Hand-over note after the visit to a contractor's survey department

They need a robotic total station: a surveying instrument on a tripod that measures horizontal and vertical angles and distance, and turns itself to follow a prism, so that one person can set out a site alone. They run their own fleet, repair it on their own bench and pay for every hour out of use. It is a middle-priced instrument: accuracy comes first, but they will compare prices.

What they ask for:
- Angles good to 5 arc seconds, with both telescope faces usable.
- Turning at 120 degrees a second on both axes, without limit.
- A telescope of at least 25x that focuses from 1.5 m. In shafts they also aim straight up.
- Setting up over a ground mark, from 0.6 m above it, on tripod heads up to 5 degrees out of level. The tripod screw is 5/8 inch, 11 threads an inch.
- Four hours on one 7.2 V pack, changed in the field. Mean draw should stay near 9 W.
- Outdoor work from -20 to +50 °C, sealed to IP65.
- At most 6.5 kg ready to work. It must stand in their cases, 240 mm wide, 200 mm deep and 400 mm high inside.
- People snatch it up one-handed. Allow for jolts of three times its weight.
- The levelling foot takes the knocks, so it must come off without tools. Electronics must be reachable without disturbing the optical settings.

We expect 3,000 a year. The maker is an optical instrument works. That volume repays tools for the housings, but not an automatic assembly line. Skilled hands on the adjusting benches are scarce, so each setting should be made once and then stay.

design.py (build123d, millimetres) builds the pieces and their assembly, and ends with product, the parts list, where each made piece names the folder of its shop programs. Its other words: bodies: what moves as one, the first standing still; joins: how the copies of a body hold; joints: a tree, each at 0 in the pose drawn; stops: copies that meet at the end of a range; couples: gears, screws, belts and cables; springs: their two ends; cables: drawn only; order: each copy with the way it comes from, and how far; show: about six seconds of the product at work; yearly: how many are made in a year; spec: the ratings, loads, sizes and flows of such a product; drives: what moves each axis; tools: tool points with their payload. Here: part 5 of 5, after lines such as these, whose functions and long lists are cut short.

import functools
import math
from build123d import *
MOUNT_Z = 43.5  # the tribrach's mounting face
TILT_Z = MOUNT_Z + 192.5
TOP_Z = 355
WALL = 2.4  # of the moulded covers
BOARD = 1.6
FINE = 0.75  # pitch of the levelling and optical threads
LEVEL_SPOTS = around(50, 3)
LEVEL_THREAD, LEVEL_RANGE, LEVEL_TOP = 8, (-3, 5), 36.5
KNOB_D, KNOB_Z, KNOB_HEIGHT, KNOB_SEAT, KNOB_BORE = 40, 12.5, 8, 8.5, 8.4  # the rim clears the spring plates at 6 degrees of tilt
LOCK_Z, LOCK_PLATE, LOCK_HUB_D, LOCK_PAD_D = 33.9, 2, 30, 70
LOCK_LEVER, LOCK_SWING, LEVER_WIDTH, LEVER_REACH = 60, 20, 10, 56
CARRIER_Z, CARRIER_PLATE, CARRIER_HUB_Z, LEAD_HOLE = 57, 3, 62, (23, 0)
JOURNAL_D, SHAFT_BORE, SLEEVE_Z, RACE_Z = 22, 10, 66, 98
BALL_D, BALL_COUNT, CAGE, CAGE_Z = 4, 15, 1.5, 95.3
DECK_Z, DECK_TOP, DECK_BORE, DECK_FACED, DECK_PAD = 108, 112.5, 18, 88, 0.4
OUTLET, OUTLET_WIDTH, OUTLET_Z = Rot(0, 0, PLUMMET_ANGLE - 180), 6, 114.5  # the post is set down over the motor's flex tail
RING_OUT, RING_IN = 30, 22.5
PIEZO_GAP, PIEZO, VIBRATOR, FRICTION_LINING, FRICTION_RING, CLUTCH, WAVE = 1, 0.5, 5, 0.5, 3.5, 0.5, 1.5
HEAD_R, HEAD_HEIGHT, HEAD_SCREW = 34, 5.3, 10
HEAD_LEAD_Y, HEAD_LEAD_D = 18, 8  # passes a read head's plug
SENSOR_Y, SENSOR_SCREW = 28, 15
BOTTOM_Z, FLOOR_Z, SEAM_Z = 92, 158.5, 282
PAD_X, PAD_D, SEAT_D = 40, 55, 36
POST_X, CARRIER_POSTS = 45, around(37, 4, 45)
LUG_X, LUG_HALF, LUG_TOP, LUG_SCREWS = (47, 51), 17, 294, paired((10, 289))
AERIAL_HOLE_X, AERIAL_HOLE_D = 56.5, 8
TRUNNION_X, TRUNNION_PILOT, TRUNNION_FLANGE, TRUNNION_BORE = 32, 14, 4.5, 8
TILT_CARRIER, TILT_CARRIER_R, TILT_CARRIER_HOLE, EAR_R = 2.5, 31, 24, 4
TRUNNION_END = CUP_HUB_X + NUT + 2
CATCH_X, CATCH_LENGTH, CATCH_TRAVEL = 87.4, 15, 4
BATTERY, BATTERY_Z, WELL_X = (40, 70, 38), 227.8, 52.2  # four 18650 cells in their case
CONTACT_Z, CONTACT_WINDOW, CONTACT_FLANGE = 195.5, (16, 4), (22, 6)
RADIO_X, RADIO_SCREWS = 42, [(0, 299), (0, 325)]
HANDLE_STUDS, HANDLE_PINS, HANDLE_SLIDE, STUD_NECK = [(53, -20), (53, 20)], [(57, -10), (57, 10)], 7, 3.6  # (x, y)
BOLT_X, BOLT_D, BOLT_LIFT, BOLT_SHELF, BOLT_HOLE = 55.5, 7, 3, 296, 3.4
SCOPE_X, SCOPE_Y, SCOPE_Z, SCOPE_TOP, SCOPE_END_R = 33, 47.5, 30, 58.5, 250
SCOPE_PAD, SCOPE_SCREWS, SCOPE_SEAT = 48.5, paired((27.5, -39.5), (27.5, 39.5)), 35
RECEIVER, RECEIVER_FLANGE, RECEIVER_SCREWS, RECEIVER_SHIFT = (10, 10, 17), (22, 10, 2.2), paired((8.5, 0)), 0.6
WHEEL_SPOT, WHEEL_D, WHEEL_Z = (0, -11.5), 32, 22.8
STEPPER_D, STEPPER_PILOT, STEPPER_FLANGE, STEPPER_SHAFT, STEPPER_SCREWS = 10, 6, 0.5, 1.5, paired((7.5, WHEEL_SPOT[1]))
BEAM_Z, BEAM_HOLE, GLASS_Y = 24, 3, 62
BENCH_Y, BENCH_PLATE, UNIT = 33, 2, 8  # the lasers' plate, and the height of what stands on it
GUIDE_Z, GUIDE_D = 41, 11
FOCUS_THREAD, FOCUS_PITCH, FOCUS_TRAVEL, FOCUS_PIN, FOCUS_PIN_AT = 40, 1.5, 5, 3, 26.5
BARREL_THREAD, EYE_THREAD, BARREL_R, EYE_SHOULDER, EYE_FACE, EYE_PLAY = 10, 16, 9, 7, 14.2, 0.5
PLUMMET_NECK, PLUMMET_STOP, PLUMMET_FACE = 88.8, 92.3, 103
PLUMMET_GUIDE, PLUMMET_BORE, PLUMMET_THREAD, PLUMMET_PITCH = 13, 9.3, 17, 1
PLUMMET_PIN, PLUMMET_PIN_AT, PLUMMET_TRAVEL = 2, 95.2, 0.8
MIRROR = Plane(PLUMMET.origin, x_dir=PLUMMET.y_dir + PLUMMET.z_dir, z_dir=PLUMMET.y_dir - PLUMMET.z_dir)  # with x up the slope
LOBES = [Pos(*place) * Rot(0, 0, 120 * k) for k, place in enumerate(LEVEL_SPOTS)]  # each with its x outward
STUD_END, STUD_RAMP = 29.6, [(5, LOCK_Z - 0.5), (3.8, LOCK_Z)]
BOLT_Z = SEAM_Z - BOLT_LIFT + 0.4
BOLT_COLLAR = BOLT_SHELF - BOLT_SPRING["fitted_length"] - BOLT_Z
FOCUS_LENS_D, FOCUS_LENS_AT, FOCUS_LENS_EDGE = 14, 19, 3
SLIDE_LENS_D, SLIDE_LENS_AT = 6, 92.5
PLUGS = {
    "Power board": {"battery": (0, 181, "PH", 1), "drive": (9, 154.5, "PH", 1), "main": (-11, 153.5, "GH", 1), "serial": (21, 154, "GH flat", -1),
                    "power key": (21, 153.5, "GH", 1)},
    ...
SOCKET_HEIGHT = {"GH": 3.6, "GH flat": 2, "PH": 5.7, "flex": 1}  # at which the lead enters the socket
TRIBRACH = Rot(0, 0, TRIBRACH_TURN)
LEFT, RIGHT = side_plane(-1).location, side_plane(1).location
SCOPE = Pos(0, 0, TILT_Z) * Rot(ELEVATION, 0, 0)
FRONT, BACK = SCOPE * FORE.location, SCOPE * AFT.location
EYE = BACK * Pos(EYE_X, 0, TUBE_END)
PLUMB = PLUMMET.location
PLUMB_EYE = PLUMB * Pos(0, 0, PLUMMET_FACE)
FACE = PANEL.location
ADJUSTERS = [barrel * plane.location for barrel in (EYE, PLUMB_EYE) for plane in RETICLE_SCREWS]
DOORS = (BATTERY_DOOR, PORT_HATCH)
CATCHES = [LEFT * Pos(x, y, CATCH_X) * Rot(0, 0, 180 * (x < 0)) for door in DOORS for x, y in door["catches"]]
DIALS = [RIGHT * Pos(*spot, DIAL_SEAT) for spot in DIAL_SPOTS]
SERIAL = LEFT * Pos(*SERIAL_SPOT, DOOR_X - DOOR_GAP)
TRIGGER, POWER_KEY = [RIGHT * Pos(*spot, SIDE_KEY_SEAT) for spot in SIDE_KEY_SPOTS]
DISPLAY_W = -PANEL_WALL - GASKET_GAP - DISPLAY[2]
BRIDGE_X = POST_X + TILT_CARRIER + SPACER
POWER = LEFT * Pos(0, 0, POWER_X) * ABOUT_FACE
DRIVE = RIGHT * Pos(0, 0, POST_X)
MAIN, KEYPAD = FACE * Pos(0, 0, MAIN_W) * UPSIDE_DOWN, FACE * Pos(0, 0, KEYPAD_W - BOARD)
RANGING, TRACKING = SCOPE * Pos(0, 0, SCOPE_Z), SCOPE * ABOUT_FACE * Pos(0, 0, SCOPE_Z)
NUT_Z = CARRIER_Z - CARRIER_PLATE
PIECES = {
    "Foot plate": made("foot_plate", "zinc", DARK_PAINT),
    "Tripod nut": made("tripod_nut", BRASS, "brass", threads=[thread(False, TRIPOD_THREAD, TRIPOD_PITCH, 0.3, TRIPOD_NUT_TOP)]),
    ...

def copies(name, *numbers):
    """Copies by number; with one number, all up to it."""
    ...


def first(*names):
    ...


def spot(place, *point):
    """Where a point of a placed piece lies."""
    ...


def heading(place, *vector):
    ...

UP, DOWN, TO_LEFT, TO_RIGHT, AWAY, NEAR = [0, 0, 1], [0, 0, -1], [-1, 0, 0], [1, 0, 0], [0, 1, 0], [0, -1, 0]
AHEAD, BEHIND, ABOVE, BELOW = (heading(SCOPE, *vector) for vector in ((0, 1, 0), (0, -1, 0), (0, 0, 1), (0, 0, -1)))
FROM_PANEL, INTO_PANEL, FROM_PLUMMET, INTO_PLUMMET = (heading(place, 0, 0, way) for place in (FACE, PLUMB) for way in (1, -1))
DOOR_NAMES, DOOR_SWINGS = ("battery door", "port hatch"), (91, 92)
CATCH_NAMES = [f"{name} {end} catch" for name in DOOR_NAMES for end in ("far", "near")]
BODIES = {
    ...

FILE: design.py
    "alidade": [*first("Frame", "Pan shaft", "Circlip", "Pan carrier", "Lead bush", "Key", "Lock nut", "Prism post",
                       "Plummet mirror", "Tilt sensor", "Floor cover", "Tilt carrier", "Brush bridge", "Slip ring brushes",
                       "Drive board", "Left cover", "Door gasket", "Right cover", "Battery contacts", "Power board",
                       "Serial socket", "Trigger key", "Power switch", "Plummet tube", "Plummet lens", "Plummet collar",
                       "Tower", "Tower cover", "Lamp window", "Radio module", "Rear cover", "Panel back", "Bezel",
                       "Bezel gasket", "Display gasket", "Display", "Display pad",
                       "Main board", "Key mat", "Keypad board", "Radio grommet", "Plummet seal", "Post dowel", "Plummet O-ring",
                       "Plummet cell", "Plummet bezel", "Left gasket", "Side gasket", "Bearing wave washer", "Vent membrane"),
                "Eyepiece barrel-2", "Reticle cell-2", "Reticle-2", *copies("Reticle screw", 5, 6, 7, 8), *copies("Eyepiece O-ring", 2, 3),
                *[copy for name, count in {"Piezo ring": 2, "Motor vibrator": 2, "Stator dowel": 4, "Stator screw": 8, "Encoder read head": 4,
                                           "Read head screw": 8, "Hub screw": 4, "Sensor screw": 2, "Plug screw": 2,
                                           "Tilt seal": 2, "Bearing housing": 2, "Housing screw": 8, "Bearing outer ring": 2,
                                           "Carrier screw": 2, "Hex spacer": 2, "Bridge screw": 2, "Brush screw": 2,
                                           "Drive board screw": 4, "Plummet bezel screw": 2, "Sealing washer": 12, "Cover screw": 8, "Keyhole cap": 4,
                                           "Door pin": 4, "Power board screw": 4, "Panel nut": 5, "Jog encoder": 2,
                                           "Lug screw": 2, "Radio screw": 2, "Tower screw": 3, "Handle stud": 2, "Guide pin": 2,
                                           "Flange gasket": 2, "Rear cover screw": 4, "Panel screw": 4, "Bezel screw": 6,
                                           "Main board screw": 4, "Keypad screw": 4}.items() for copy in copies(name, count)]],
    "telescope": [*first("Telescope body", "Left trunnion", "Right trunnion", "Encoder hub", "Cup spacer",
                         "Rotor cup", "Slip ring rotor", "Objective cell", "Objective", "Lens ring", "Beam mirror",
                         "Sending prism", "Front glass", "Beam splitter", "Receiver splitter", "Ranging receiver",
                         "Tracking camera", "Laser module", "Ranging board", "Tracking board", "Focus tube",
                         "Tube screw", "Tube O-ring", "Erecting prism", "Rear plate", "Eyepiece barrel", "Reticle",
                         "Reticle cell", "Eyepiece O-ring", "Top cover", "Bottom cover", "Guide light", "Sight",
                         "Laser bench", "Beam combiner", "Tracking laser", "Reference receiver", "Receiver bench", "Attenuator motor"),
                  *[copy for name in ("Receiver bench screw", "Receiver washer", "Receiver screw", "Attenuator screw") for copy in copies(name, 2)],
                  "Key-2", "Encoder disc-2", "Motor friction ring-2", "Friction lining-2", "Motor wave washer-2", "Lock nut-2",
                  *copies("Bench screw", 2), *copies("Reticle screw", 4), *copies("Clutch sheet", 3, 4), *copies("Trunnion screw", 8),
                  *copies("Bearing inner ring", 2), *copies("Cell screw", 4), *copies("Telescope board screw", 8),
                  *copies("Rear plate screw", 2), *copies("Telescope gasket", 2),
                  *copies("Telescope cover screw", 8), *copies("Sight screw", 2)],
    "attenuator": first("Attenuator shaft", "Attenuator wheel"),
    "focus ring": first("Focus sleeve", "Focus O-ring", "Focus ring"),
    "focus lens": first("Focus nut", "Lens carrier", "Focus pin", "Carrier plunger", "Focus lens"),
    "dioptre ring": first("Dioptre ring", "Eyepiece"),
    "plummet ring": first("Plummet ring"),
    "plummet lens": first("Plummet nut", "Plummet slide", "Plummet pin", "Plummet focus lens"),
    "plummet knob": ["Plummet knob-1", "Eyepiece-2"],
    **{f"jog dial {k}": [f"Jog dial-{k}", f"Jog encoder shaft-{k}"] for k in (1, 2)},
    **{name: first(name.capitalize()) for name in (*DOOR_NAMES, "battery")},
    **{name: [f"Catch-{k}", f"Catch stud-{k}", f"Catch wave washer-{k}"] for k, name in enumerate(CATCH_NAMES, 1)},
    "handle": [*first("Handle post", "Handle cover", "Handle bar", "Bar screw", "Bolt spring"), *copies("Handle screw", 2)],
    "handle bolt": first("Handle bolt", "Handle button"),
}

# Knobs, catches, dials and the handle's button are pressed on knurls; the knurls aren't drawn
# The camera's pixel for the sight line is measured on a collimator and stored
# Objective cell and trunnions sit on a film of sealant, which isn't listed
JOINS = [
    *[[a, b, "press"] for a, b in [
        first("Tripod nut", "Foot plate"), first("Radio grommet", "Frame"), first("Attenuator wheel", "Attenuator shaft"),
        first("Handle button", "Handle bolt"), first("Focus pin", "Lens carrier"), first("Focus pin", "Focus nut"),
        first("Carrier plunger", "Lens carrier"), first("Plummet pin", "Plummet slide"), first("Plummet pin", "Plummet nut"), first("Post dowel", "Frame"),
        *zip(copies("Stator dowel", 4), first("Pan carrier", "Pan carrier", "Tilt carrier", "Tilt carrier")),
        *zip(copies("Levelling knob", 3), copies("Levelling screw", 3)),
        *[(bush, "Tribrach body-1") for bush in copies("Levelling bush", 3)],
        *zip(copies("Catch stud", 4), copies("Catch", 4)), *zip(copies("Jog dial", 2), copies("Jog encoder shaft", 2)),
        *[(pin, "Left cover-1") for pin in copies("Door pin", 4)], *[(pin, "Frame-1") for pin in copies("Guide pin", 2)]]],
    *[[a, b, "glue"] for a, b in [
        *[(f"{a}-{k}", f"{b}-{k}") for a, b in (("Piezo ring", "Motor vibrator"), ("Friction lining", "Motor friction ring"), ("Reticle", "Reticle cell"))
          for k in (1, 2)],
        ("Encoder disc-1", "Pan sleeve-1"), ("Encoder disc-2", "Encoder hub-1"), *[(gasket, "Frame-1") for gasket in copies("Flange gasket", 2)],
        *[(cap, "Left cover-1") for cap in copies("Keyhole cap", 4)], *zip(copies("Bush cap", 3), copies("Levelling bush", 3)),
        *[(seat, "Foot plate-1") for seat in copies("Vee seat", 3)], *zip(copies("Bearing outer ring", 2), copies("Bearing housing", 2)),
        *[first(unit, "Laser bench") for unit in ("Beam combiner", "Laser module", "Tracking laser", "Reference receiver")],
        *[first(*pair) for pair in (("Focus tube", "Telescope body"), ("Lock grip", "Lock ring"),
                                    ("Lead bush", "Pan carrier"), ("Door gasket", "Left cover"), ("Vent membrane", "Panel back"),
                                    ("Base window", "Base"), ("Plummet mirror", "Prism post"), ("Plummet bezel", "Frame"),
                                    ("Plummet lens", "Plummet cell"), ("Plummet focus lens", "Plummet slide"), ("Floor cover", "Frame"),
                                    ("Slip ring rotor", "Right trunnion"), ("Battery contacts", "Left cover"),
                                    ("Lamp window", "Tower"), ("Beam mirror", "Objective cell"),
                                    ("Sending prism", "Front glass"), ("Front glass", "Objective cell"),
                                    ("Beam splitter", "Telescope body"), ("Receiver splitter", "Beam splitter"),
                                    ("Tracking camera", "Receiver splitter"), ("Erecting prism", "Focus tube"),
                                    ("Display gasket", "Bezel"), ("Display", "Display gasket"), ("Display pad", "Display"),
                                    ("Focus lens", "Lens carrier"), ("Focus ring", "Focus sleeve"), ("Guide light", "Top cover"))]]],
    ["Circlip-1", "Pan shaft-1", "snap"],
]


def joint(name, kind, on, moves, at, axis, limits=None, **more):
    return {"name": name, "type": kind, "on": on, "moves": moves, "at": at, "axis": axis, **({"range": list(limits)} if limits else {}), **more}


LEVEL_TURNS = [-360 * lift / FINE for lift in LEVEL_RANGE[::-1]]
EYE_TURNS = (-360 * EYE_PLAY / FINE, 2880)

FOCUS_TURNS, PLUMMET_TURNS = 360 * FOCUS_TRAVEL / FOCUS_PITCH, 360 * PLUMMET_TRAVEL / PLUMMET_PITCH
JOINTS = [
    *[joint(f"levelling screw {k}", "hinge", "foot", f"levelling screw {k}", spot(TRIBRACH, *place, KNOB_Z),
            UP, LEVEL_TURNS, holds_by=["Spring plate-1", f"Levelling screw-{k}"])
      for k, place in enumerate(LEVEL_SPOTS, 1)],
    joint("height", "slide", "foot", "tribrach", [0, 0, MOUNT_Z], UP, LEVEL_RANGE),
    joint("tribrach lock", "hinge", "tribrach", "lock", [0, 0, LOCK_Z], UP, (-LOCK_SWING, 0), holds_by=first("Lock wave washer", "Lock ring")),
    joint("instrument", "slide", "tribrach", "base", [0, 0, MOUNT_Z], UP, (0, math.ceil(MOUNT_Z - STUD_END + 1)),
          after={"tribrach lock": -LOCK_SWING}, comes_out=True, holds_by="hand"),
    joint("pan", "hinge", "base", "alidade", [0, 0, RACE_Z], UP),
    # The balls roll round at about half the pan's speed and take their cage along
    joint("ball cage", "hinge", "base", "ball cage", [0, 0, CAGE_Z], UP),
    joint("tilt", "hinge", "alidade", "telescope", [0, 0, TILT_Z], TO_RIGHT),
    joint("attenuator", "hinge", "telescope", "attenuator", spot(SCOPE, *WHEEL_SPOT, WHEEL_Z), ABOVE),
    joint("focus ring", "hinge", "telescope", "focus ring", spot(BACK, 0, 0, SCOPE_PAD),
          BEHIND, (-FOCUS_TURNS, FOCUS_TURNS), holds_by=first("Focus O-ring", "Telescope body")),
    joint("focus", "slide", "telescope", "focus lens", spot(BACK, 0, 0, FOCUS_LENS_AT), BEHIND, (-FOCUS_TRAVEL, FOCUS_TRAVEL)),
    joint("dioptre", "screw", "telescope", "dioptre ring", spot(EYE, 0, 0, 0), BEHIND, EYE_TURNS,
          pitch=FINE, comes_out=True, holds_by=first("Eyepiece O-ring", "Dioptre ring")),
    joint("plummet ring", "hinge", "alidade", "plummet ring", spot(PLUMB, 0, 0, PLUMMET_STOP), FROM_PLUMMET,
          (-PLUMMET_TURNS, PLUMMET_TURNS), holds_by=["Eyepiece O-ring-3", "Plummet ring-1"]),
    joint("plummet focus", "slide", "alidade", "plummet lens", spot(PLUMB, 0, 0, SLIDE_LENS_AT), FROM_PLUMMET, (-PLUMMET_TRAVEL, PLUMMET_TRAVEL)),
    joint("plummet dioptre", "screw", "alidade", "plummet knob", spot(PLUMB_EYE, 0, 0, 0), FROM_PLUMMET,
          EYE_TURNS, pitch=FINE, comes_out=True, holds_by=["Eyepiece O-ring-2", "Plummet knob-1"]),
    *[joint(f"jog dial {k}", "hinge", "alidade", f"jog dial {k}", spot(place, 0, 0, 0), TO_RIGHT,
            holds_by=[f"Jog encoder-{k}", f"Jog encoder shaft-{k}"]) for k, place in enumerate(DIALS, 1)],
    *[joint(name, "hinge", "alidade", name, spot(LEFT, 0, *door["hinge"]), [0, door["way"], 0],
            (0, swing), after=dict.fromkeys(CATCH_NAMES[2 * k:2 * k + 2], CATCH_TRAVEL), holds_by=[f"Door pin-{2 * k + 1}", f"{name.capitalize()}-1"])
      for k, (name, door, swing) in enumerate(zip(DOOR_NAMES, DOORS, DOOR_SWINGS))],
    *[joint(name, "slide", DOOR_NAMES[k // 2], name, spot(CATCHES[k], 0, 0, 0), (DOWN, UP)[k // 2],
            (0, CATCH_TRAVEL), holds_by=[f"Catch wave washer-{k + 1}", f"{DOOR_NAMES[k // 2].capitalize()}-1"])
      for k, name in enumerate(CATCH_NAMES)],
    joint("battery", "slide", "alidade", "battery", spot(LEFT, 0, BATTERY_Z, WELL_X), TO_LEFT, (0, BATTERY[2]),
          after={**dict.fromkeys(CATCH_NAMES[:2], CATCH_TRAVEL), "battery door": DOOR_SWINGS[0]}, comes_out=True),
    joint("handle", "slide", "alidade", "handle", [BOLT_X, 0, SEAM_Z], TO_RIGHT, (0, HANDLE_SLIDE),
          after={"handle bolt": BOLT_LIFT}, lifts_off=True, holds_by=first("Handle bolt", "Frame")),
    joint("handle bolt", "slide", "handle", "handle bolt", [BOLT_X, 0, SEAM_Z], UP, (0, BOLT_LIFT)),
]

STOPS = [{"joint": name, "at": value, "between": first(*pair)} for name, value, pair in [
    ("height", LEVEL_RANGE[0], ("Levelling bush", "Levelling knob")), ("height", LEVEL_RANGE[1], ("Levelling bush", "Stop washer")),
    ("instrument", 0, ("Base", "Tribrach body")), ("battery", 0, ("Battery", "Left cover")),
    *[("tribrach lock", end, ("Lock ring", "Tribrach body")) for end in (-LOCK_SWING, 0)],
    *[("focus", way * FOCUS_TRAVEL, ("Focus pin", "Focus tube")) for way in (-1, 1)],
    ("dioptre", EYE_TURNS[0], ("Dioptre ring", "Eyepiece barrel")),
    *[("plummet focus", way * PLUMMET_TRAVEL, ("Plummet pin", "Plummet collar")) for way in (-1, 1)],
    ("handle bolt", 0, ("Handle button", "Handle post")), ("handle bolt", BOLT_LIFT, ("Handle bolt", "Handle post")),
    *[("handle", end, ("Handle post", "Guide pin")) for end in (0, HANDLE_SLIDE)],
]]

# Each levelling screw turns by itself and so tilts the tribrach; here all three turn together and lift it
COUPLES = [
    {"follows": "height", "drive": "levelling screw 1", "ratio": -FINE / 360, "between": first("Levelling bush", "Levelling screw")},
    *[{"follows": f"levelling screw {k}", "drive": "height", "ratio": -360 / FINE, "between": [f"Levelling screw-{k}", f"Levelling bush-{k}"]}
      for k in (2, 3)],
    {"follows": "focus", "drive": "focus ring", "ratio": -FOCUS_PITCH / 360, "between": first("Focus nut", "Focus sleeve")},
    {"follows": "plummet focus", "drive": "plummet ring", "ratio": -PLUMMET_PITCH / 360, "between": first("Plummet nut", "Plummet ring")},
]


def put(what, side=None, travel=40, **more):
    """A step of the order: one copy or group by its name, or several copies."""
    names = what if isinstance(what, list) else [what if what[0] == "@" or what[-1].isdigit() else f"{what}-1"]
    return {"put": names, **({"from": side, "travel": travel} if side else {}), **more}


def in_turn(side, *names, travel=40):
    return [put(name, side, travel) for name in names]


def built(name, steps, side=None, travel=60, **more):
    """A group that is built aside and then put in."""
    return [{"group": name, "steps": steps}, put(f"@{name}", side, travel, **more)]


def moves(*legs):
    return [[round(length * value, 3) for value in way] for way, length in legs]


def stator(k, carrier, side):
    back = [-value for value in side]
    return [put(carrier), put(copies("Stator dowel", 2 * k - 1, 2 * k), side), *[put("Lead bush", side)] * (k == 1),
            *built(f"vibrator {k}", [put(f"Motor vibrator-{k}"), put(f"Piezo ring-{k}", back, 20)], side, 20),
            put(copies("Stator screw", *range(4 * k - 3, 4 * k + 1)), side)]


def rotor(k, side):
    """A friction ring with its lining, which faces the given side."""
    return [put(f"Motor friction ring-{k}"), put(f"Friction lining-{k}", side, 20)]


def reticle_steps(k, side):
    """The barrel is screwed home first; then the reticle is set in it against a collimator."""
    return [*in_turn(side, f"Eyepiece barrel-{k}", travel=30),
            *built(f"reticle {k}", [put(f"Reticle cell-{k}"), put(f"Reticle-{k}", side, 20)], side, 30),
            *[put(f"Reticle screw-{n + 1}", heading(ADJUSTERS[n], 0, 0, 1), 8) for n in range(4 * k - 4, 4 * k)]]


def eyepiece_steps(k, ring, side):
    return in_turn(side, f"Eyepiece O-ring-{k}", ring, f"Eyepiece-{k}", travel=25)


def door_steps(k, door):
    pair = (2 * k - 1, 2 * k)
    return [put(copies("Catch stud", *pair), path=moves(((DOWN, UP)[k - 1], CATCH_TRAVEL), (TO_LEFT, 30))),
            *in_turn(TO_LEFT, copies("Catch wave washer", *pair), door, copies("Catch", *pair)),
            put(f"Door pin-{pair[0]}", AWAY, 60), put(f"Door pin-{pair[1]}", NEAR, 60)]


def beside_base(name, k, lift):
    """Down onto a levelling screw, from the side and under the base's shoulder."""
    return put(f"{name}-{k + 1}", path=moves((UP, lift), (heading(TRIBRACH * LOBES[k], 1, 0, 0), 30)))


# The pan drive is built upside down: the balls lie in their cage on the shaft's flange, and the sleeve comes down over them.
PAN_DRIVE = [
    put("Pan shaft"), *in_turn(DOWN, "Ball cage", copies("Ball", BALL_COUNT), travel=60),
    *built("sleeve on case", [put("Motor case"), *in_turn(UP, "Pan sleeve", copies("Sleeve screw", 4))], DOWN, 70),
    *in_turn(DOWN, "Circlip", "Clutch sheet-2", "Motor wave washer", "Clutch sheet"), *built("pan rotor", rotor(1, DOWN), DOWN),
    put("Key", path=moves((TO_RIGHT, 5), (DOWN, 30))), *built("pan stator", stator(1, "Pan carrier", UP), DOWN), put("Lock nut", DOWN),
]
TRIBRACH_TOP = [
    put("Tribrach body"), put(copies("Levelling bush", 3), DOWN),
    *[put(f"Play screw-{k + 1}", heading(TRIBRACH * lobe, 0, 1, 0), 15) for k, lobe in enumerate(LOBES)],
    put("Circular level", UP), put(copies("Level screw", 3), DOWN),
]
BASE = [
    put("Base"), put("Base window", UP), put("Pan seal", UP), put(copies("Base stud", 3), DOWN),
    *built("pan drive", PAN_DRIVE, UP), put(copies("Case screw", 4), UP, 70), put("Encoder disc", UP), *built("tribrach top", TRIBRACH_TOP, DOWN),
    put("Lock wave washer", DOWN), put("Lock ring", DOWN, turn={"at": [0, 0, 0], "axis": UP, "angle": -LOCK_SWING}),
    *in_turn(DOWN, "Lock keeper", copies("Keeper screw", 3)),
    put("Lock grip", heading(TRIBRACH * Rot(0, 0, LOCK_LEVER), 1, 0, 0)),
]
FOCUS_UNIT = [
    put("Focus tube"), *in_turn(AHEAD, "Erecting prism", "Tube O-ring", travel=60),
    *built("threaded sleeve", [put("Focus sleeve"), put("Focus O-ring", AHEAD)], AHEAD), put("Focus nut", AHEAD),
    *built("lens in carrier", [put("Lens carrier"), put("Focus lens", AHEAD), put("Carrier plunger", BELOW)], AHEAD), put("Focus pin", ABOVE),
]
RECEIVER_BENCH = [put("Receiver bench"), *in_turn(ABOVE, first("Attenuator motor", "Attenuator shaft"), copies("Attenuator screw", 2), travel=20),
                  put("Attenuator wheel", BELOW, 20)]
TELESCOPE = [
    put("Telescope body"), *in_turn(ABOVE, "Beam splitter", "Receiver splitter", travel=50),
    put("Objective cell", AHEAD), *in_turn(AHEAD, copies("Cell screw", 4), "Objective", "Lens ring", "Beam mirror"),
    *built("front glass", [put("Front glass"), put("Sending prism", BEHIND)], AHEAD),
    *built("focus unit", FOCUS_UNIT, BEHIND), put("Tube screw", ABOVE), *reticle_steps(1, BEHIND),
    *in_turn(BEHIND, "Focus ring", "Rear plate", copies("Rear plate screw", 2)), *eyepiece_steps(1, "Dioptre ring", BEHIND),
    *in_turn(ABOVE, "Laser bench", copies("Bench screw", 2), "Beam combiner", "Laser module", "Tracking laser", "Reference receiver"),
    put("Tracking camera", ABOVE, 50), *built("receiver bench", RECEIVER_BENCH, ABOVE),
    *in_turn(ABOVE, copies("Receiver bench screw", 2), "Ranging receiver", copies("Receiver washer", 2), copies("Receiver screw", 2)),
    *in_turn(BELOW, "Tracking board", copies("Telescope board screw", 5, 6, 7, 8),
             "Telescope gasket-2", "Bottom cover", copies("Telescope cover screw", 5, 6, 7, 8)),
]
# The telescope stays open on top until the slip ring's lead has come through the trunnion, and the receiver is set to the strongest echo.
TELESCOPE_TOP = [
    *in_turn(ABOVE, "Ranging board", copies("Telescope board screw", 4), "Telescope gasket", travel=70),
    *built("top cover", [put("Top cover"), put("Guide light", AHEAD), *in_turn(ABOVE, "Sight", copies("Sight screw", 2))], ABOVE, 70),
    put(copies("Telescope cover screw", 4), ABOVE, 70),
]
TILT_JOINT = [
    *[step for k, name, side in ((1, "Left trunnion", TO_LEFT), (2, "Right trunnion", TO_RIGHT)) for step in (
        *in_turn(side, name, copies("Trunnion screw", *range(4 * k - 3, 4 * k + 1)), travel=50),
        *built(f"bearing {k}", [put(f"Bearing housing-{k}"), *[put("Bearing wave washer", TO_RIGHT)] * (k == 1),
                                put([f"Bearing inner ring-{k}", f"Bearing outer ring-{k}"], [-value for value in side])], side),
        put(copies("Housing screw", *range(4 * k - 3, 4 * k + 1)), side))],
    *in_turn(TO_LEFT, copies("Encoder read head", 3, 4), copies("Read head screw", 5, 6, 7, 8)),
    *built("tilt encoder", [put("Encoder hub"), put("Encoder disc-2", TO_LEFT)], TO_LEFT),
    *built("tilt stator", stator(2, "Tilt carrier", TO_RIGHT), TO_RIGHT),
    *in_turn(TO_RIGHT, copies("Carrier screw", 2), "Cup spacer"), put("Key-2", path=moves((AHEAD, 4), (TO_RIGHT, 30))),
    *built("tilt rotor", rotor(2, TO_LEFT), TO_RIGHT),
    *in_turn(TO_RIGHT, "Clutch sheet-3", "Motor wave washer-2", "Clutch sheet-4",
             "Rotor cup", "Lock nut-2", copies("Hex spacer", 2), "Brush bridge", copies("Bridge screw", 2),
             first("Slip ring rotor", "Slip ring brushes"), copies("Brush screw", 2), "Drive board", copies("Drive board screw", 4), travel=50),
]
LEFT_COVER = [
    put("Left cover"), *in_turn(TO_RIGHT, "Battery contacts", copies("Keyhole cap", 4)), *in_turn(TO_LEFT, "Door gasket", "Serial socket"),
    *in_turn(TO_RIGHT, "Panel nut-5", "Power board", copies("Power board screw", 4)),
    put("Battery", TO_LEFT, 50), *door_steps(1, "Battery door"), *door_steps(2, "Port hatch"),
]
RIGHT_COVER = [
    put("Right cover"), *[put([f"Jog encoder-{k}", f"Jog encoder shaft-{k}"], TO_LEFT, 50) for k in (1, 2)],
    *in_turn(TO_RIGHT, copies("Panel nut", 2), copies("Jog dial", 2), first("Trigger key", "Power switch")), put(copies("Panel nut", 3, 4), TO_LEFT),
]
DISPLAY_UNIT = [put("Bezel"), *in_turn(INTO_PANEL, "Display gasket", "Display", "Display pad", "Main board",
                                       copies("Main board screw", 4), "Key mat", "Keypad board", copies("Keypad screw", 4), travel=25)]
# The plummet's objective is set to its reticle on a collimator before the tube goes on; the reticle is centred on the pan axis in place.
PLUMMET_UNIT = [
    put("Plummet collar"), *built("plummet slide", [put("Plummet slide"), put("Plummet focus lens", INTO_PLUMMET, 20)], FROM_PLUMMET, 30),
    put("Plummet nut", FROM_PLUMMET), put("Plummet pin", UP), *in_turn(FROM_PLUMMET, "Eyepiece O-ring-3", "Plummet ring", "Plummet O-ring"),
    *reticle_steps(2, FROM_PLUMMET), *built("plummet objective", [put("Plummet cell"), put("Plummet lens", FROM_PLUMMET, 20)], INTO_PLUMMET, 30),
    *in_turn(INTO_PLUMMET, "Plummet seal", "Plummet tube", travel=30),
]
HANDLE = [
    put("Handle post"), *in_turn(DOWN, "Bolt spring", "Handle bolt"), put("Handle button", UP, 60), put("Handle bar", TO_LEFT),
    *in_turn(TO_RIGHT, "Handle cover", copies("Handle screw", 2) + ["Bar screw-1"], travel=50),
]
ORDER = [
    put("Foot plate"), *in_turn(UP, "Tripod nut", copies("Vee seat", 3), copies("Levelling screw", 3), *copies("Spring plate", 2),
                                copies("Spring plate screw", 3), copies("Levelling knob", 3)), *built("base", BASE, UP),
    *[beside_base(name, k, lift) for name, lift in (("Stop washer", 4.5), ("Stop screw", 9.5), ("Bush cap", 1.5)) for k in range(3)],
    *built("frame", [put("Frame"), *in_turn(DOWN, copies("Encoder read head", 2), copies("Read head screw", 4), travel=60),
                     put(copies("Plug screw", 2), NEAR), put(copies("Handle stud", 2) + copies("Guide pin", 2), UP),
                     put("Tilt seal-1", TO_LEFT), put("Tilt seal-2", TO_RIGHT),
                     put("Post dowel", UP, 190), put("Plummet bezel", TO_LEFT), put(copies("Plummet bezel screw", 2), NEAR)], UP),
    *built("prism post", [put("Prism post"), put("Plummet mirror", heading(MIRROR.location, 0, 0, 1), 20)], UP, 190),
    *in_turn(UP, copies("Hub screw", 4), "Tilt sensor", copies("Sensor screw", 2), travel=190),
    *built("plummet", PLUMMET_UNIT, FROM_PLUMMET, 110), *eyepiece_steps(2, "Plummet knob", FROM_PLUMMET), put("Floor cover", UP, 190),
    *built("telescope", TELESCOPE, UP, 140), *TILT_JOINT, *TELESCOPE_TOP,
    *in_turn(UP, "Radio grommet", "Tower"), *in_turn(TO_LEFT, copies("Lug screw", 2), "Radio module", copies("Radio screw", 2),
                               "Tower cover", copies("Tower screw", 3), travel=50), put("Lamp window", NEAR),
    put("Left gasket", TO_LEFT, 60), *built("left cover", LEFT_COVER, TO_LEFT),
    *in_turn(TO_LEFT, copies("Sealing washer", 4), copies("Cover screw", 4), travel=50),
    put("Side gasket", TO_RIGHT), *built("right cover", RIGHT_COVER, TO_RIGHT),
    *in_turn(TO_RIGHT, copies("Sealing washer", 5, 6, 7, 8), copies("Cover screw", 5, 6, 7, 8), travel=50),
    *in_turn(AWAY, "Flange gasket-2", "Rear cover", copies("Sealing washer", 9, 10, 11, 12), copies("Rear cover screw", 4)),
    *in_turn(FROM_PANEL, "Flange gasket", "Panel back", copies("Panel screw", 4), "Vent membrane", "Bezel gasket"),
    *built("display unit", DISPLAY_UNIT, FROM_PANEL), put(copies("Bezel screw", 6), FROM_PANEL),
    *built("handle", HANDLE, path=moves((TO_RIGHT, HANDLE_SLIDE), (UP, 90)), aside={name: [0, 0, BOLT_LIFT] for name in BODIES["handle bolt"]}),
]

BOARD_PLACES = {"Power": POWER, "Drive": DRIVE, "Main": MAIN, "Keypad": KEYPAD, "Ranging": RANGING, "Tracking": TRACKING}


def via(point, direction, place=Pos()):
    return spot(place, *point), heading(place, *Vector(*direction).normalized())


def plug(board, name, shift=(0, 0), entry=None):
    """Where a loom runs into its socket: straight down, or along the board if the socket lies flat."""
    x, y, series, side = PLUGS[f"{board} board"][name]
    point = Vector(x + shift[0], y + shift[1], BOARD * (side > 0) + side * SOCKET_HEIGHT[series]) - Vector(entry or (0, 0, 0)) * 2
    return via(tuple(point), entry or (0, 0, -side), BOARD_PLACES[board])


def out_of(*socket, **more):
    point, direction = plug(*socket, **more)
    return point, [-value for value in direction]


def under_drive_board(name, shift=0):
    """From the tunnel round the board's lower edge, into a socket there."""
    y = PLUGS["Drive board"][name][0] + shift
    return [via((POST_X + 3, y, 119), TO_RIGHT), via((POST_X + 14, y, 125.7), UP), plug("Drive", name, (shift, 0))]


def loom(d, colour, *points, body="alidade"):
    return {"d": d, "finish": f"{colour} plastic", "through": [[body, *point] for point in points]}


def pan_head_lead(side):
    """From a read head up through its hole in the deck."""
    x = side * (HEAD_R + 3)
    return [via((x, -side * 7, DECK_Z - 3.9), (0, -side, 0)), via((x, -side * 13, DECK_Z - 3.9), (0, -side, 0)),
            via((x, -side * HEAD_LEAD_Y, DECK_Z + 1), UP), via((x, -side * HEAD_LEAD_Y, DECK_TOP), UP)]


def tilt_head_lead(x, shift):
    """Down the left upright and through the tunnel."""
    return [via((x, 30, 170), DOWN), via((x + 12, 24 + 1.5 * shift, 147), (1, -0.3, 0)),
            via((0, 15 + shift, 146), (1, -0.3, 0)), *under_drive_board("tilt encoder", shift)]


def through_notch(x, y, board, name):
    """Out of the telescope through a notch of its board, and in an arch into a socket there."""
    way = 1 if board == "Ranging" else -1
    u, v, *_ = PLUGS[f"{board} board"][name]
    half = math.dist((x, y), (way * u, v)) / 2
    crown = via(((x + way * u) / 2, (y + v) / 2, way * (SCOPE_Z + 9 + min(half, 8))), (way * u - x, v - y, 0), SCOPE)
    return [via((x, y, way * SCOPE_Z), (0, 0, way), SCOPE), via((x, y, way * (SCOPE_Z + 9)), (0, 0, way), SCOPE), crown,
            via((way * u, v, way * (SCOPE_Z + 9)), (0, 0, -way), SCOPE), plug(board, name)]


def backwards(points):
    return [(point, [-value for value in direction]) for point, direction in reversed(points)]


INTO_FLEX_SOCKET = (0, -1, 0)
# Rails
#   7.2 V, 2.7 A at most: battery -> 3 A fuse and main switch on the power board -> drive board (PH plugs, 0.34 mm2).
#     The power key closes the main switch, and the main board holds it.
#   130 V peak, 40 kHz, two phases: for each phase the drive board has a DRV8874 bridge (6 A; it carries 1.0 A, 1.5 A peak),
#     a 1:5 transformer and a 1.2 mH choke in series with the 9 nF of the piezo ring, which takes 5 W at most.
#     The ring's flex tail goes into a socket without a plug, and brings its pick-up electrode back.
#   5 V 2 A from the power board: main board, display, keypad, radio, USB.
#   5 V 2 A from the drive board: four encoder read heads (through a level buffer), tilt sensor, and through the slip ring
#     the ranging board (ranging laser, both receivers, guide light) and the tracking board (tracking laser, camera).
#     A DRV8847 on the ranging board (1 A) steps the attenuator's motor (70 mA a phase), and a DAC sets the ranging receiver's gain.
#   3.3 V: a regulator on each board with a controller. Jog dials and trigger key are inputs of the drive board.
#   The motors hold by their preload, so there are no brakes; the power key stops them.
#   Nothing electric lies in the base, so no cable crosses the pan joint.
#   The leads of radio, pan read heads and slip ring have 4-way GH plugs, 7.5 across the corners, which pass their 8 mm holes.
CABLES = [
    loom(2.4, "red", *[via((3.2 - WELL_X, 0, CONTACT_Z - drop), DOWN) for drop in (CONTACT_FLANGE[1] / 2, 6.5)], plug("Power", "battery")),
    loom(1.2, "black", via((0, 0, -13), DOWN, POWER_KEY), via((68, 27, 150), DOWN), via((POST_X + 3, 30, 119), TO_LEFT),
         via((0, 41, 123), TO_LEFT), via((-44, 26, 134), (-1, -0.3, 1)), plug("Power", "power key")),
    loom(2.2, "red", out_of("Power", "drive"), via((-36, 6, 146), TO_RIGHT),
         via((0, -6, 141), (1, -0.4, -0.3)), via((POST_X + 3, -21, 119), TO_RIGHT), via((60, -20, 135), UP),
         via((62.5, -22, 165), (0.05, -0.3, 1)), plug("Drive", "supply")),
    loom(3, "grey", out_of("Main", "power"), via((-22, -27, 138), (-0.6, 1, 0.3)), via((-42, -12, 146), (-1, 0.1, 0.3)), plug("Power", "main")),
    loom(1.6, "grey", out_of("Main", "drive"), via((22, -35, 125), (1, 0.8, -0.4)), *under_drive_board("main")),
    loom(1.6, "blue", out_of("Main", "radio"), via((-40, -36, 139), (-0.6, 0.5, 0.6)),
         via((-54, -31, 170), UP), via((-AERIAL_HOLE_X, -30, 256), UP), via((-AERIAL_HOLE_X, -14, 269), AWAY),
         via((-AERIAL_HOLE_X, 0, SEAM_Z - 5), UP), via((-AERIAL_HOLE_X, 0, LUG_TOP + 3), UP), via((-RADIO_X - 4.5, 0, 307), TO_RIGHT)),
    loom(1.6, "white", out_of("Main", "keypad"), via((30, 15, -21), TO_RIGHT, FACE),
         via((37, 17, -16), (0.3, 0, 1), FACE), plug("Keypad", "main", entry=TO_RIGHT)),
    loom(0.5, "orange", out_of("Main", "display"), via((-40.5, 8, -18), TO_LEFT, FACE),
         via((-44, 8, -14.5), UP, FACE), via((-47, 8, -11.8), TO_LEFT, FACE), via((-51.5, 8, DISPLAY_W), UP, FACE)),
    loom(0.8, "white", via((0, 0, -9), DOWN, SERIAL), via((0, -4, -12), NEAR, SERIAL), plug("Power", "serial", entry=NEAR)),
    loom(1.4, "white", *pan_head_lead(1), *under_drive_board("pan head 1")),
    loom(1.4, "white", *pan_head_lead(-1), via((-28, 17, 121), TO_RIGHT), via((0, 16, 122), (1, -0.2, 0)), *under_drive_board("pan head 2")),
    loom(1.4, "white", via((-PAD_X - 3.5, 7, TILT_Z - HEAD_R - 4.3), AWAY), via((-PAD_X - 3.5, 12, 192), DOWN), *tilt_head_lead(-PAD_X - 3.5, -1)),
    loom(1.4, "white", via((-PAD_X - 3.5, 7, TILT_Z + HEAD_R + 4.3), AWAY), via((-PAD_X - 3, 34, TILT_Z), DOWN), *tilt_head_lead(-PAD_X - 6, 1)),
    loom(1.6, "white", via((9.5, SENSOR_Y, DECK_TOP + 19), TO_RIGHT), *under_drive_board("tilt sensor")),
    *[loom(1.2, "black", via((0, 0, back), DOWN, place), plug("Drive", "side cover", (0, shift)))
      for place, back, shift in ((DIALS[0], -WALL - 7, 2.5), (DIALS[1], -WALL - 7, -2.5), (TRIGGER, -13, 0))],
    loom(0.5, "orange", via((*LEAD_HOLE, CARRIER_Z + PIEZO_GAP), DOWN), via((*LEAD_HOLE, NUT_Z - 0.4), DOWN), via((20, 0, 51.3), TO_LEFT),
         via((17, 1, 48.5), DOWN), via((10, 0, 46), TO_LEFT, OUTLET), via((4.3, 0, 50), UP, OUTLET), via((4.3, 0, OUTLET_Z - 2), UP, OUTLET),
         via((6.3, 0, OUTLET_Z), TO_RIGHT, OUTLET), via((20, 0, OUTLET_Z), TO_RIGHT, OUTLET),
         via((POST_X + 3, -6, 117), TO_RIGHT), via((62, -6, 131), UP), via((61, -14, 196), UP), via((54, -14, 202), TO_LEFT),
         plug("Drive", "pan motor", entry=INTO_FLEX_SOCKET)),
    loom(0.5, "orange", via((POST_X + TILT_CARRIER + PIEZO_GAP + PIEZO / 2, 0, TILT_Z - RING_OUT), DOWN), via((48.4, 7, 202), AWAY),
         plug("Drive", "tilt motor", entry=INTO_FLEX_SOCKET)),
    loom(2.2, "grey", via((BRIDGE_X + 7, 0, TILT_Z - 21), DOWN), via((72, 25, 184), (-1, 1, -0.8)), plug("Drive", "telescope")),
    loom(2, "grey", via((TRUNNION_END - 6, 0, 0), TO_LEFT, SCOPE), via((TRUNNION_X - 4, 0, 0), TO_LEFT, SCOPE), via((20.5, 2, 8), (0, 0.4, 1), SCOPE),
         *through_notch(23, 13, "Ranging", "slip ring"), body="telescope"),
    loom(1.6, "grey", *backwards(through_notch(23, 17, "Ranging", "tracking")), *through_notch(23, 17, "Tracking", "ranging"), body="telescope"),
    loom(1, "red", via((-UNIT / 2, 17, BEAM_Z), TO_LEFT, SCOPE), via((-17, 17, BEAM_Z), TO_LEFT, SCOPE),
         *through_notch(-22, 17, "Ranging", "laser"), body="telescope"),
    loom(1, "red", via((10, BENCH_Y - UNIT / 2, BEAM_Z), NEAR, SCOPE), via((18, 17, 12), DOWN, SCOPE), via((20, 14, -12), DOWN, SCOPE),
         *through_notch(22, 12, "Tracking", "laser"), body="telescope"),
    loom(1, "black", via((-RECEIVER[0] / 2, 0, 42), TO_LEFT, SCOPE), via((-16, 0, 43), TO_LEFT, SCOPE), plug("Ranging", "receiver"), body="telescope"),
    loom(1, "blue", via((STEPPER_D / 2, WHEEL_SPOT[1], 36), (1, 0, 0.5), SCOPE), via((17, -12.5, 43), TO_RIGHT, SCOPE),
         plug("Ranging", "attenuator"), body="telescope"),
    loom(1, "black", via((-15.5, BENCH_Y, BEAM_Z + 1), TO_LEFT, SCOPE), *through_notch(-20, BENCH_Y, "Ranging", "reference"), body="telescope"),
    loom(1.2, "green", via((0, 33, GUIDE_Z), NEAR, SCOPE), plug("Ranging", "guide light"), body="telescope"),
    loom(1, "orange", via((-17, 5.5, 15), AWAY, SCOPE), via((-20, 14, 3), DOWN, SCOPE), via((-22, 14, -12), DOWN, SCOPE),
         *through_notch(-22, 14, "Tracking", "camera"), body="telescope"),
]

product = {
    "name": "Robotic total station",
    "yearly": 3000,
    "pieces": PIECES,
    "bodies": BODIES,
    "joins": JOINS,
    "joints": JOINTS,
    "stops": STOPS,
    "couples": COUPLES,
    "springs": [{"copy": "Bolt spring-1", "from": ["handle bolt", [BOLT_X, 0, BOLT_Z + BOLT_COLLAR]], "to": ["handle", [BOLT_X, 0, BOLT_SHELF]]}],
    # Travelling-wave motors drive both axes at 1:1. Their 160 N of preload hold 1.3 N m on the teeth without power; the clutch slips at 0.85.
    "drives": [{"joint": "pan", "by": first("Motor friction ring", "Motor vibrator"), "rated": 0.5, "peak": 0.8, "speed": 120},
               {"joint": "tilt", "by": ["Motor vibrator-2", "Motor friction ring-2"], "rated": 0.5, "peak": 0.8, "speed": 120},
               {"joint": "attenuator", "by": first("Attenuator motor", "Attenuator shaft"), "rated": 0.0003, "peak": 0.0005, "speed": 720}],
    "tools": [{"on": "Front glass-1", "at": spot(FRONT, 0, 0, GLASS_Y + 2.5), "payload_kg": 0}],
    "cables": CABLES,
    "order": ORDER,
    "show": [{"move": {"pan": -60, "tilt": -10}, "seconds": 1}, {"move": {"focus ring": 360, "attenuator": 180}, "seconds": 0.6},
             {"move": {"pan": -40, "tilt": 5}, "seconds": 1, "steady": True},
             {"move": {"pan": 140, "tilt": 143}, "seconds": 1.8}, {"move": {"pan": 0, "tilt": 0, "focus ring": 0, "attenuator": 0}, "seconds": 1.6}],
    "spec": {"size": [212, 172, TOP_Z], "grams": 5700, "volts": 7.2, "watts": 9, "run_hours": 4,
             "ip": 65, "celsius": [-20, 50], "use": "outdoor", "mates": [["Tripod nut-1", "5/8-11"]],
             "loads": [{"on": "Handle bar-1", "newtons": 170, "way": UP}]},  # carried by the handle, with a jolt of three times its weight
}
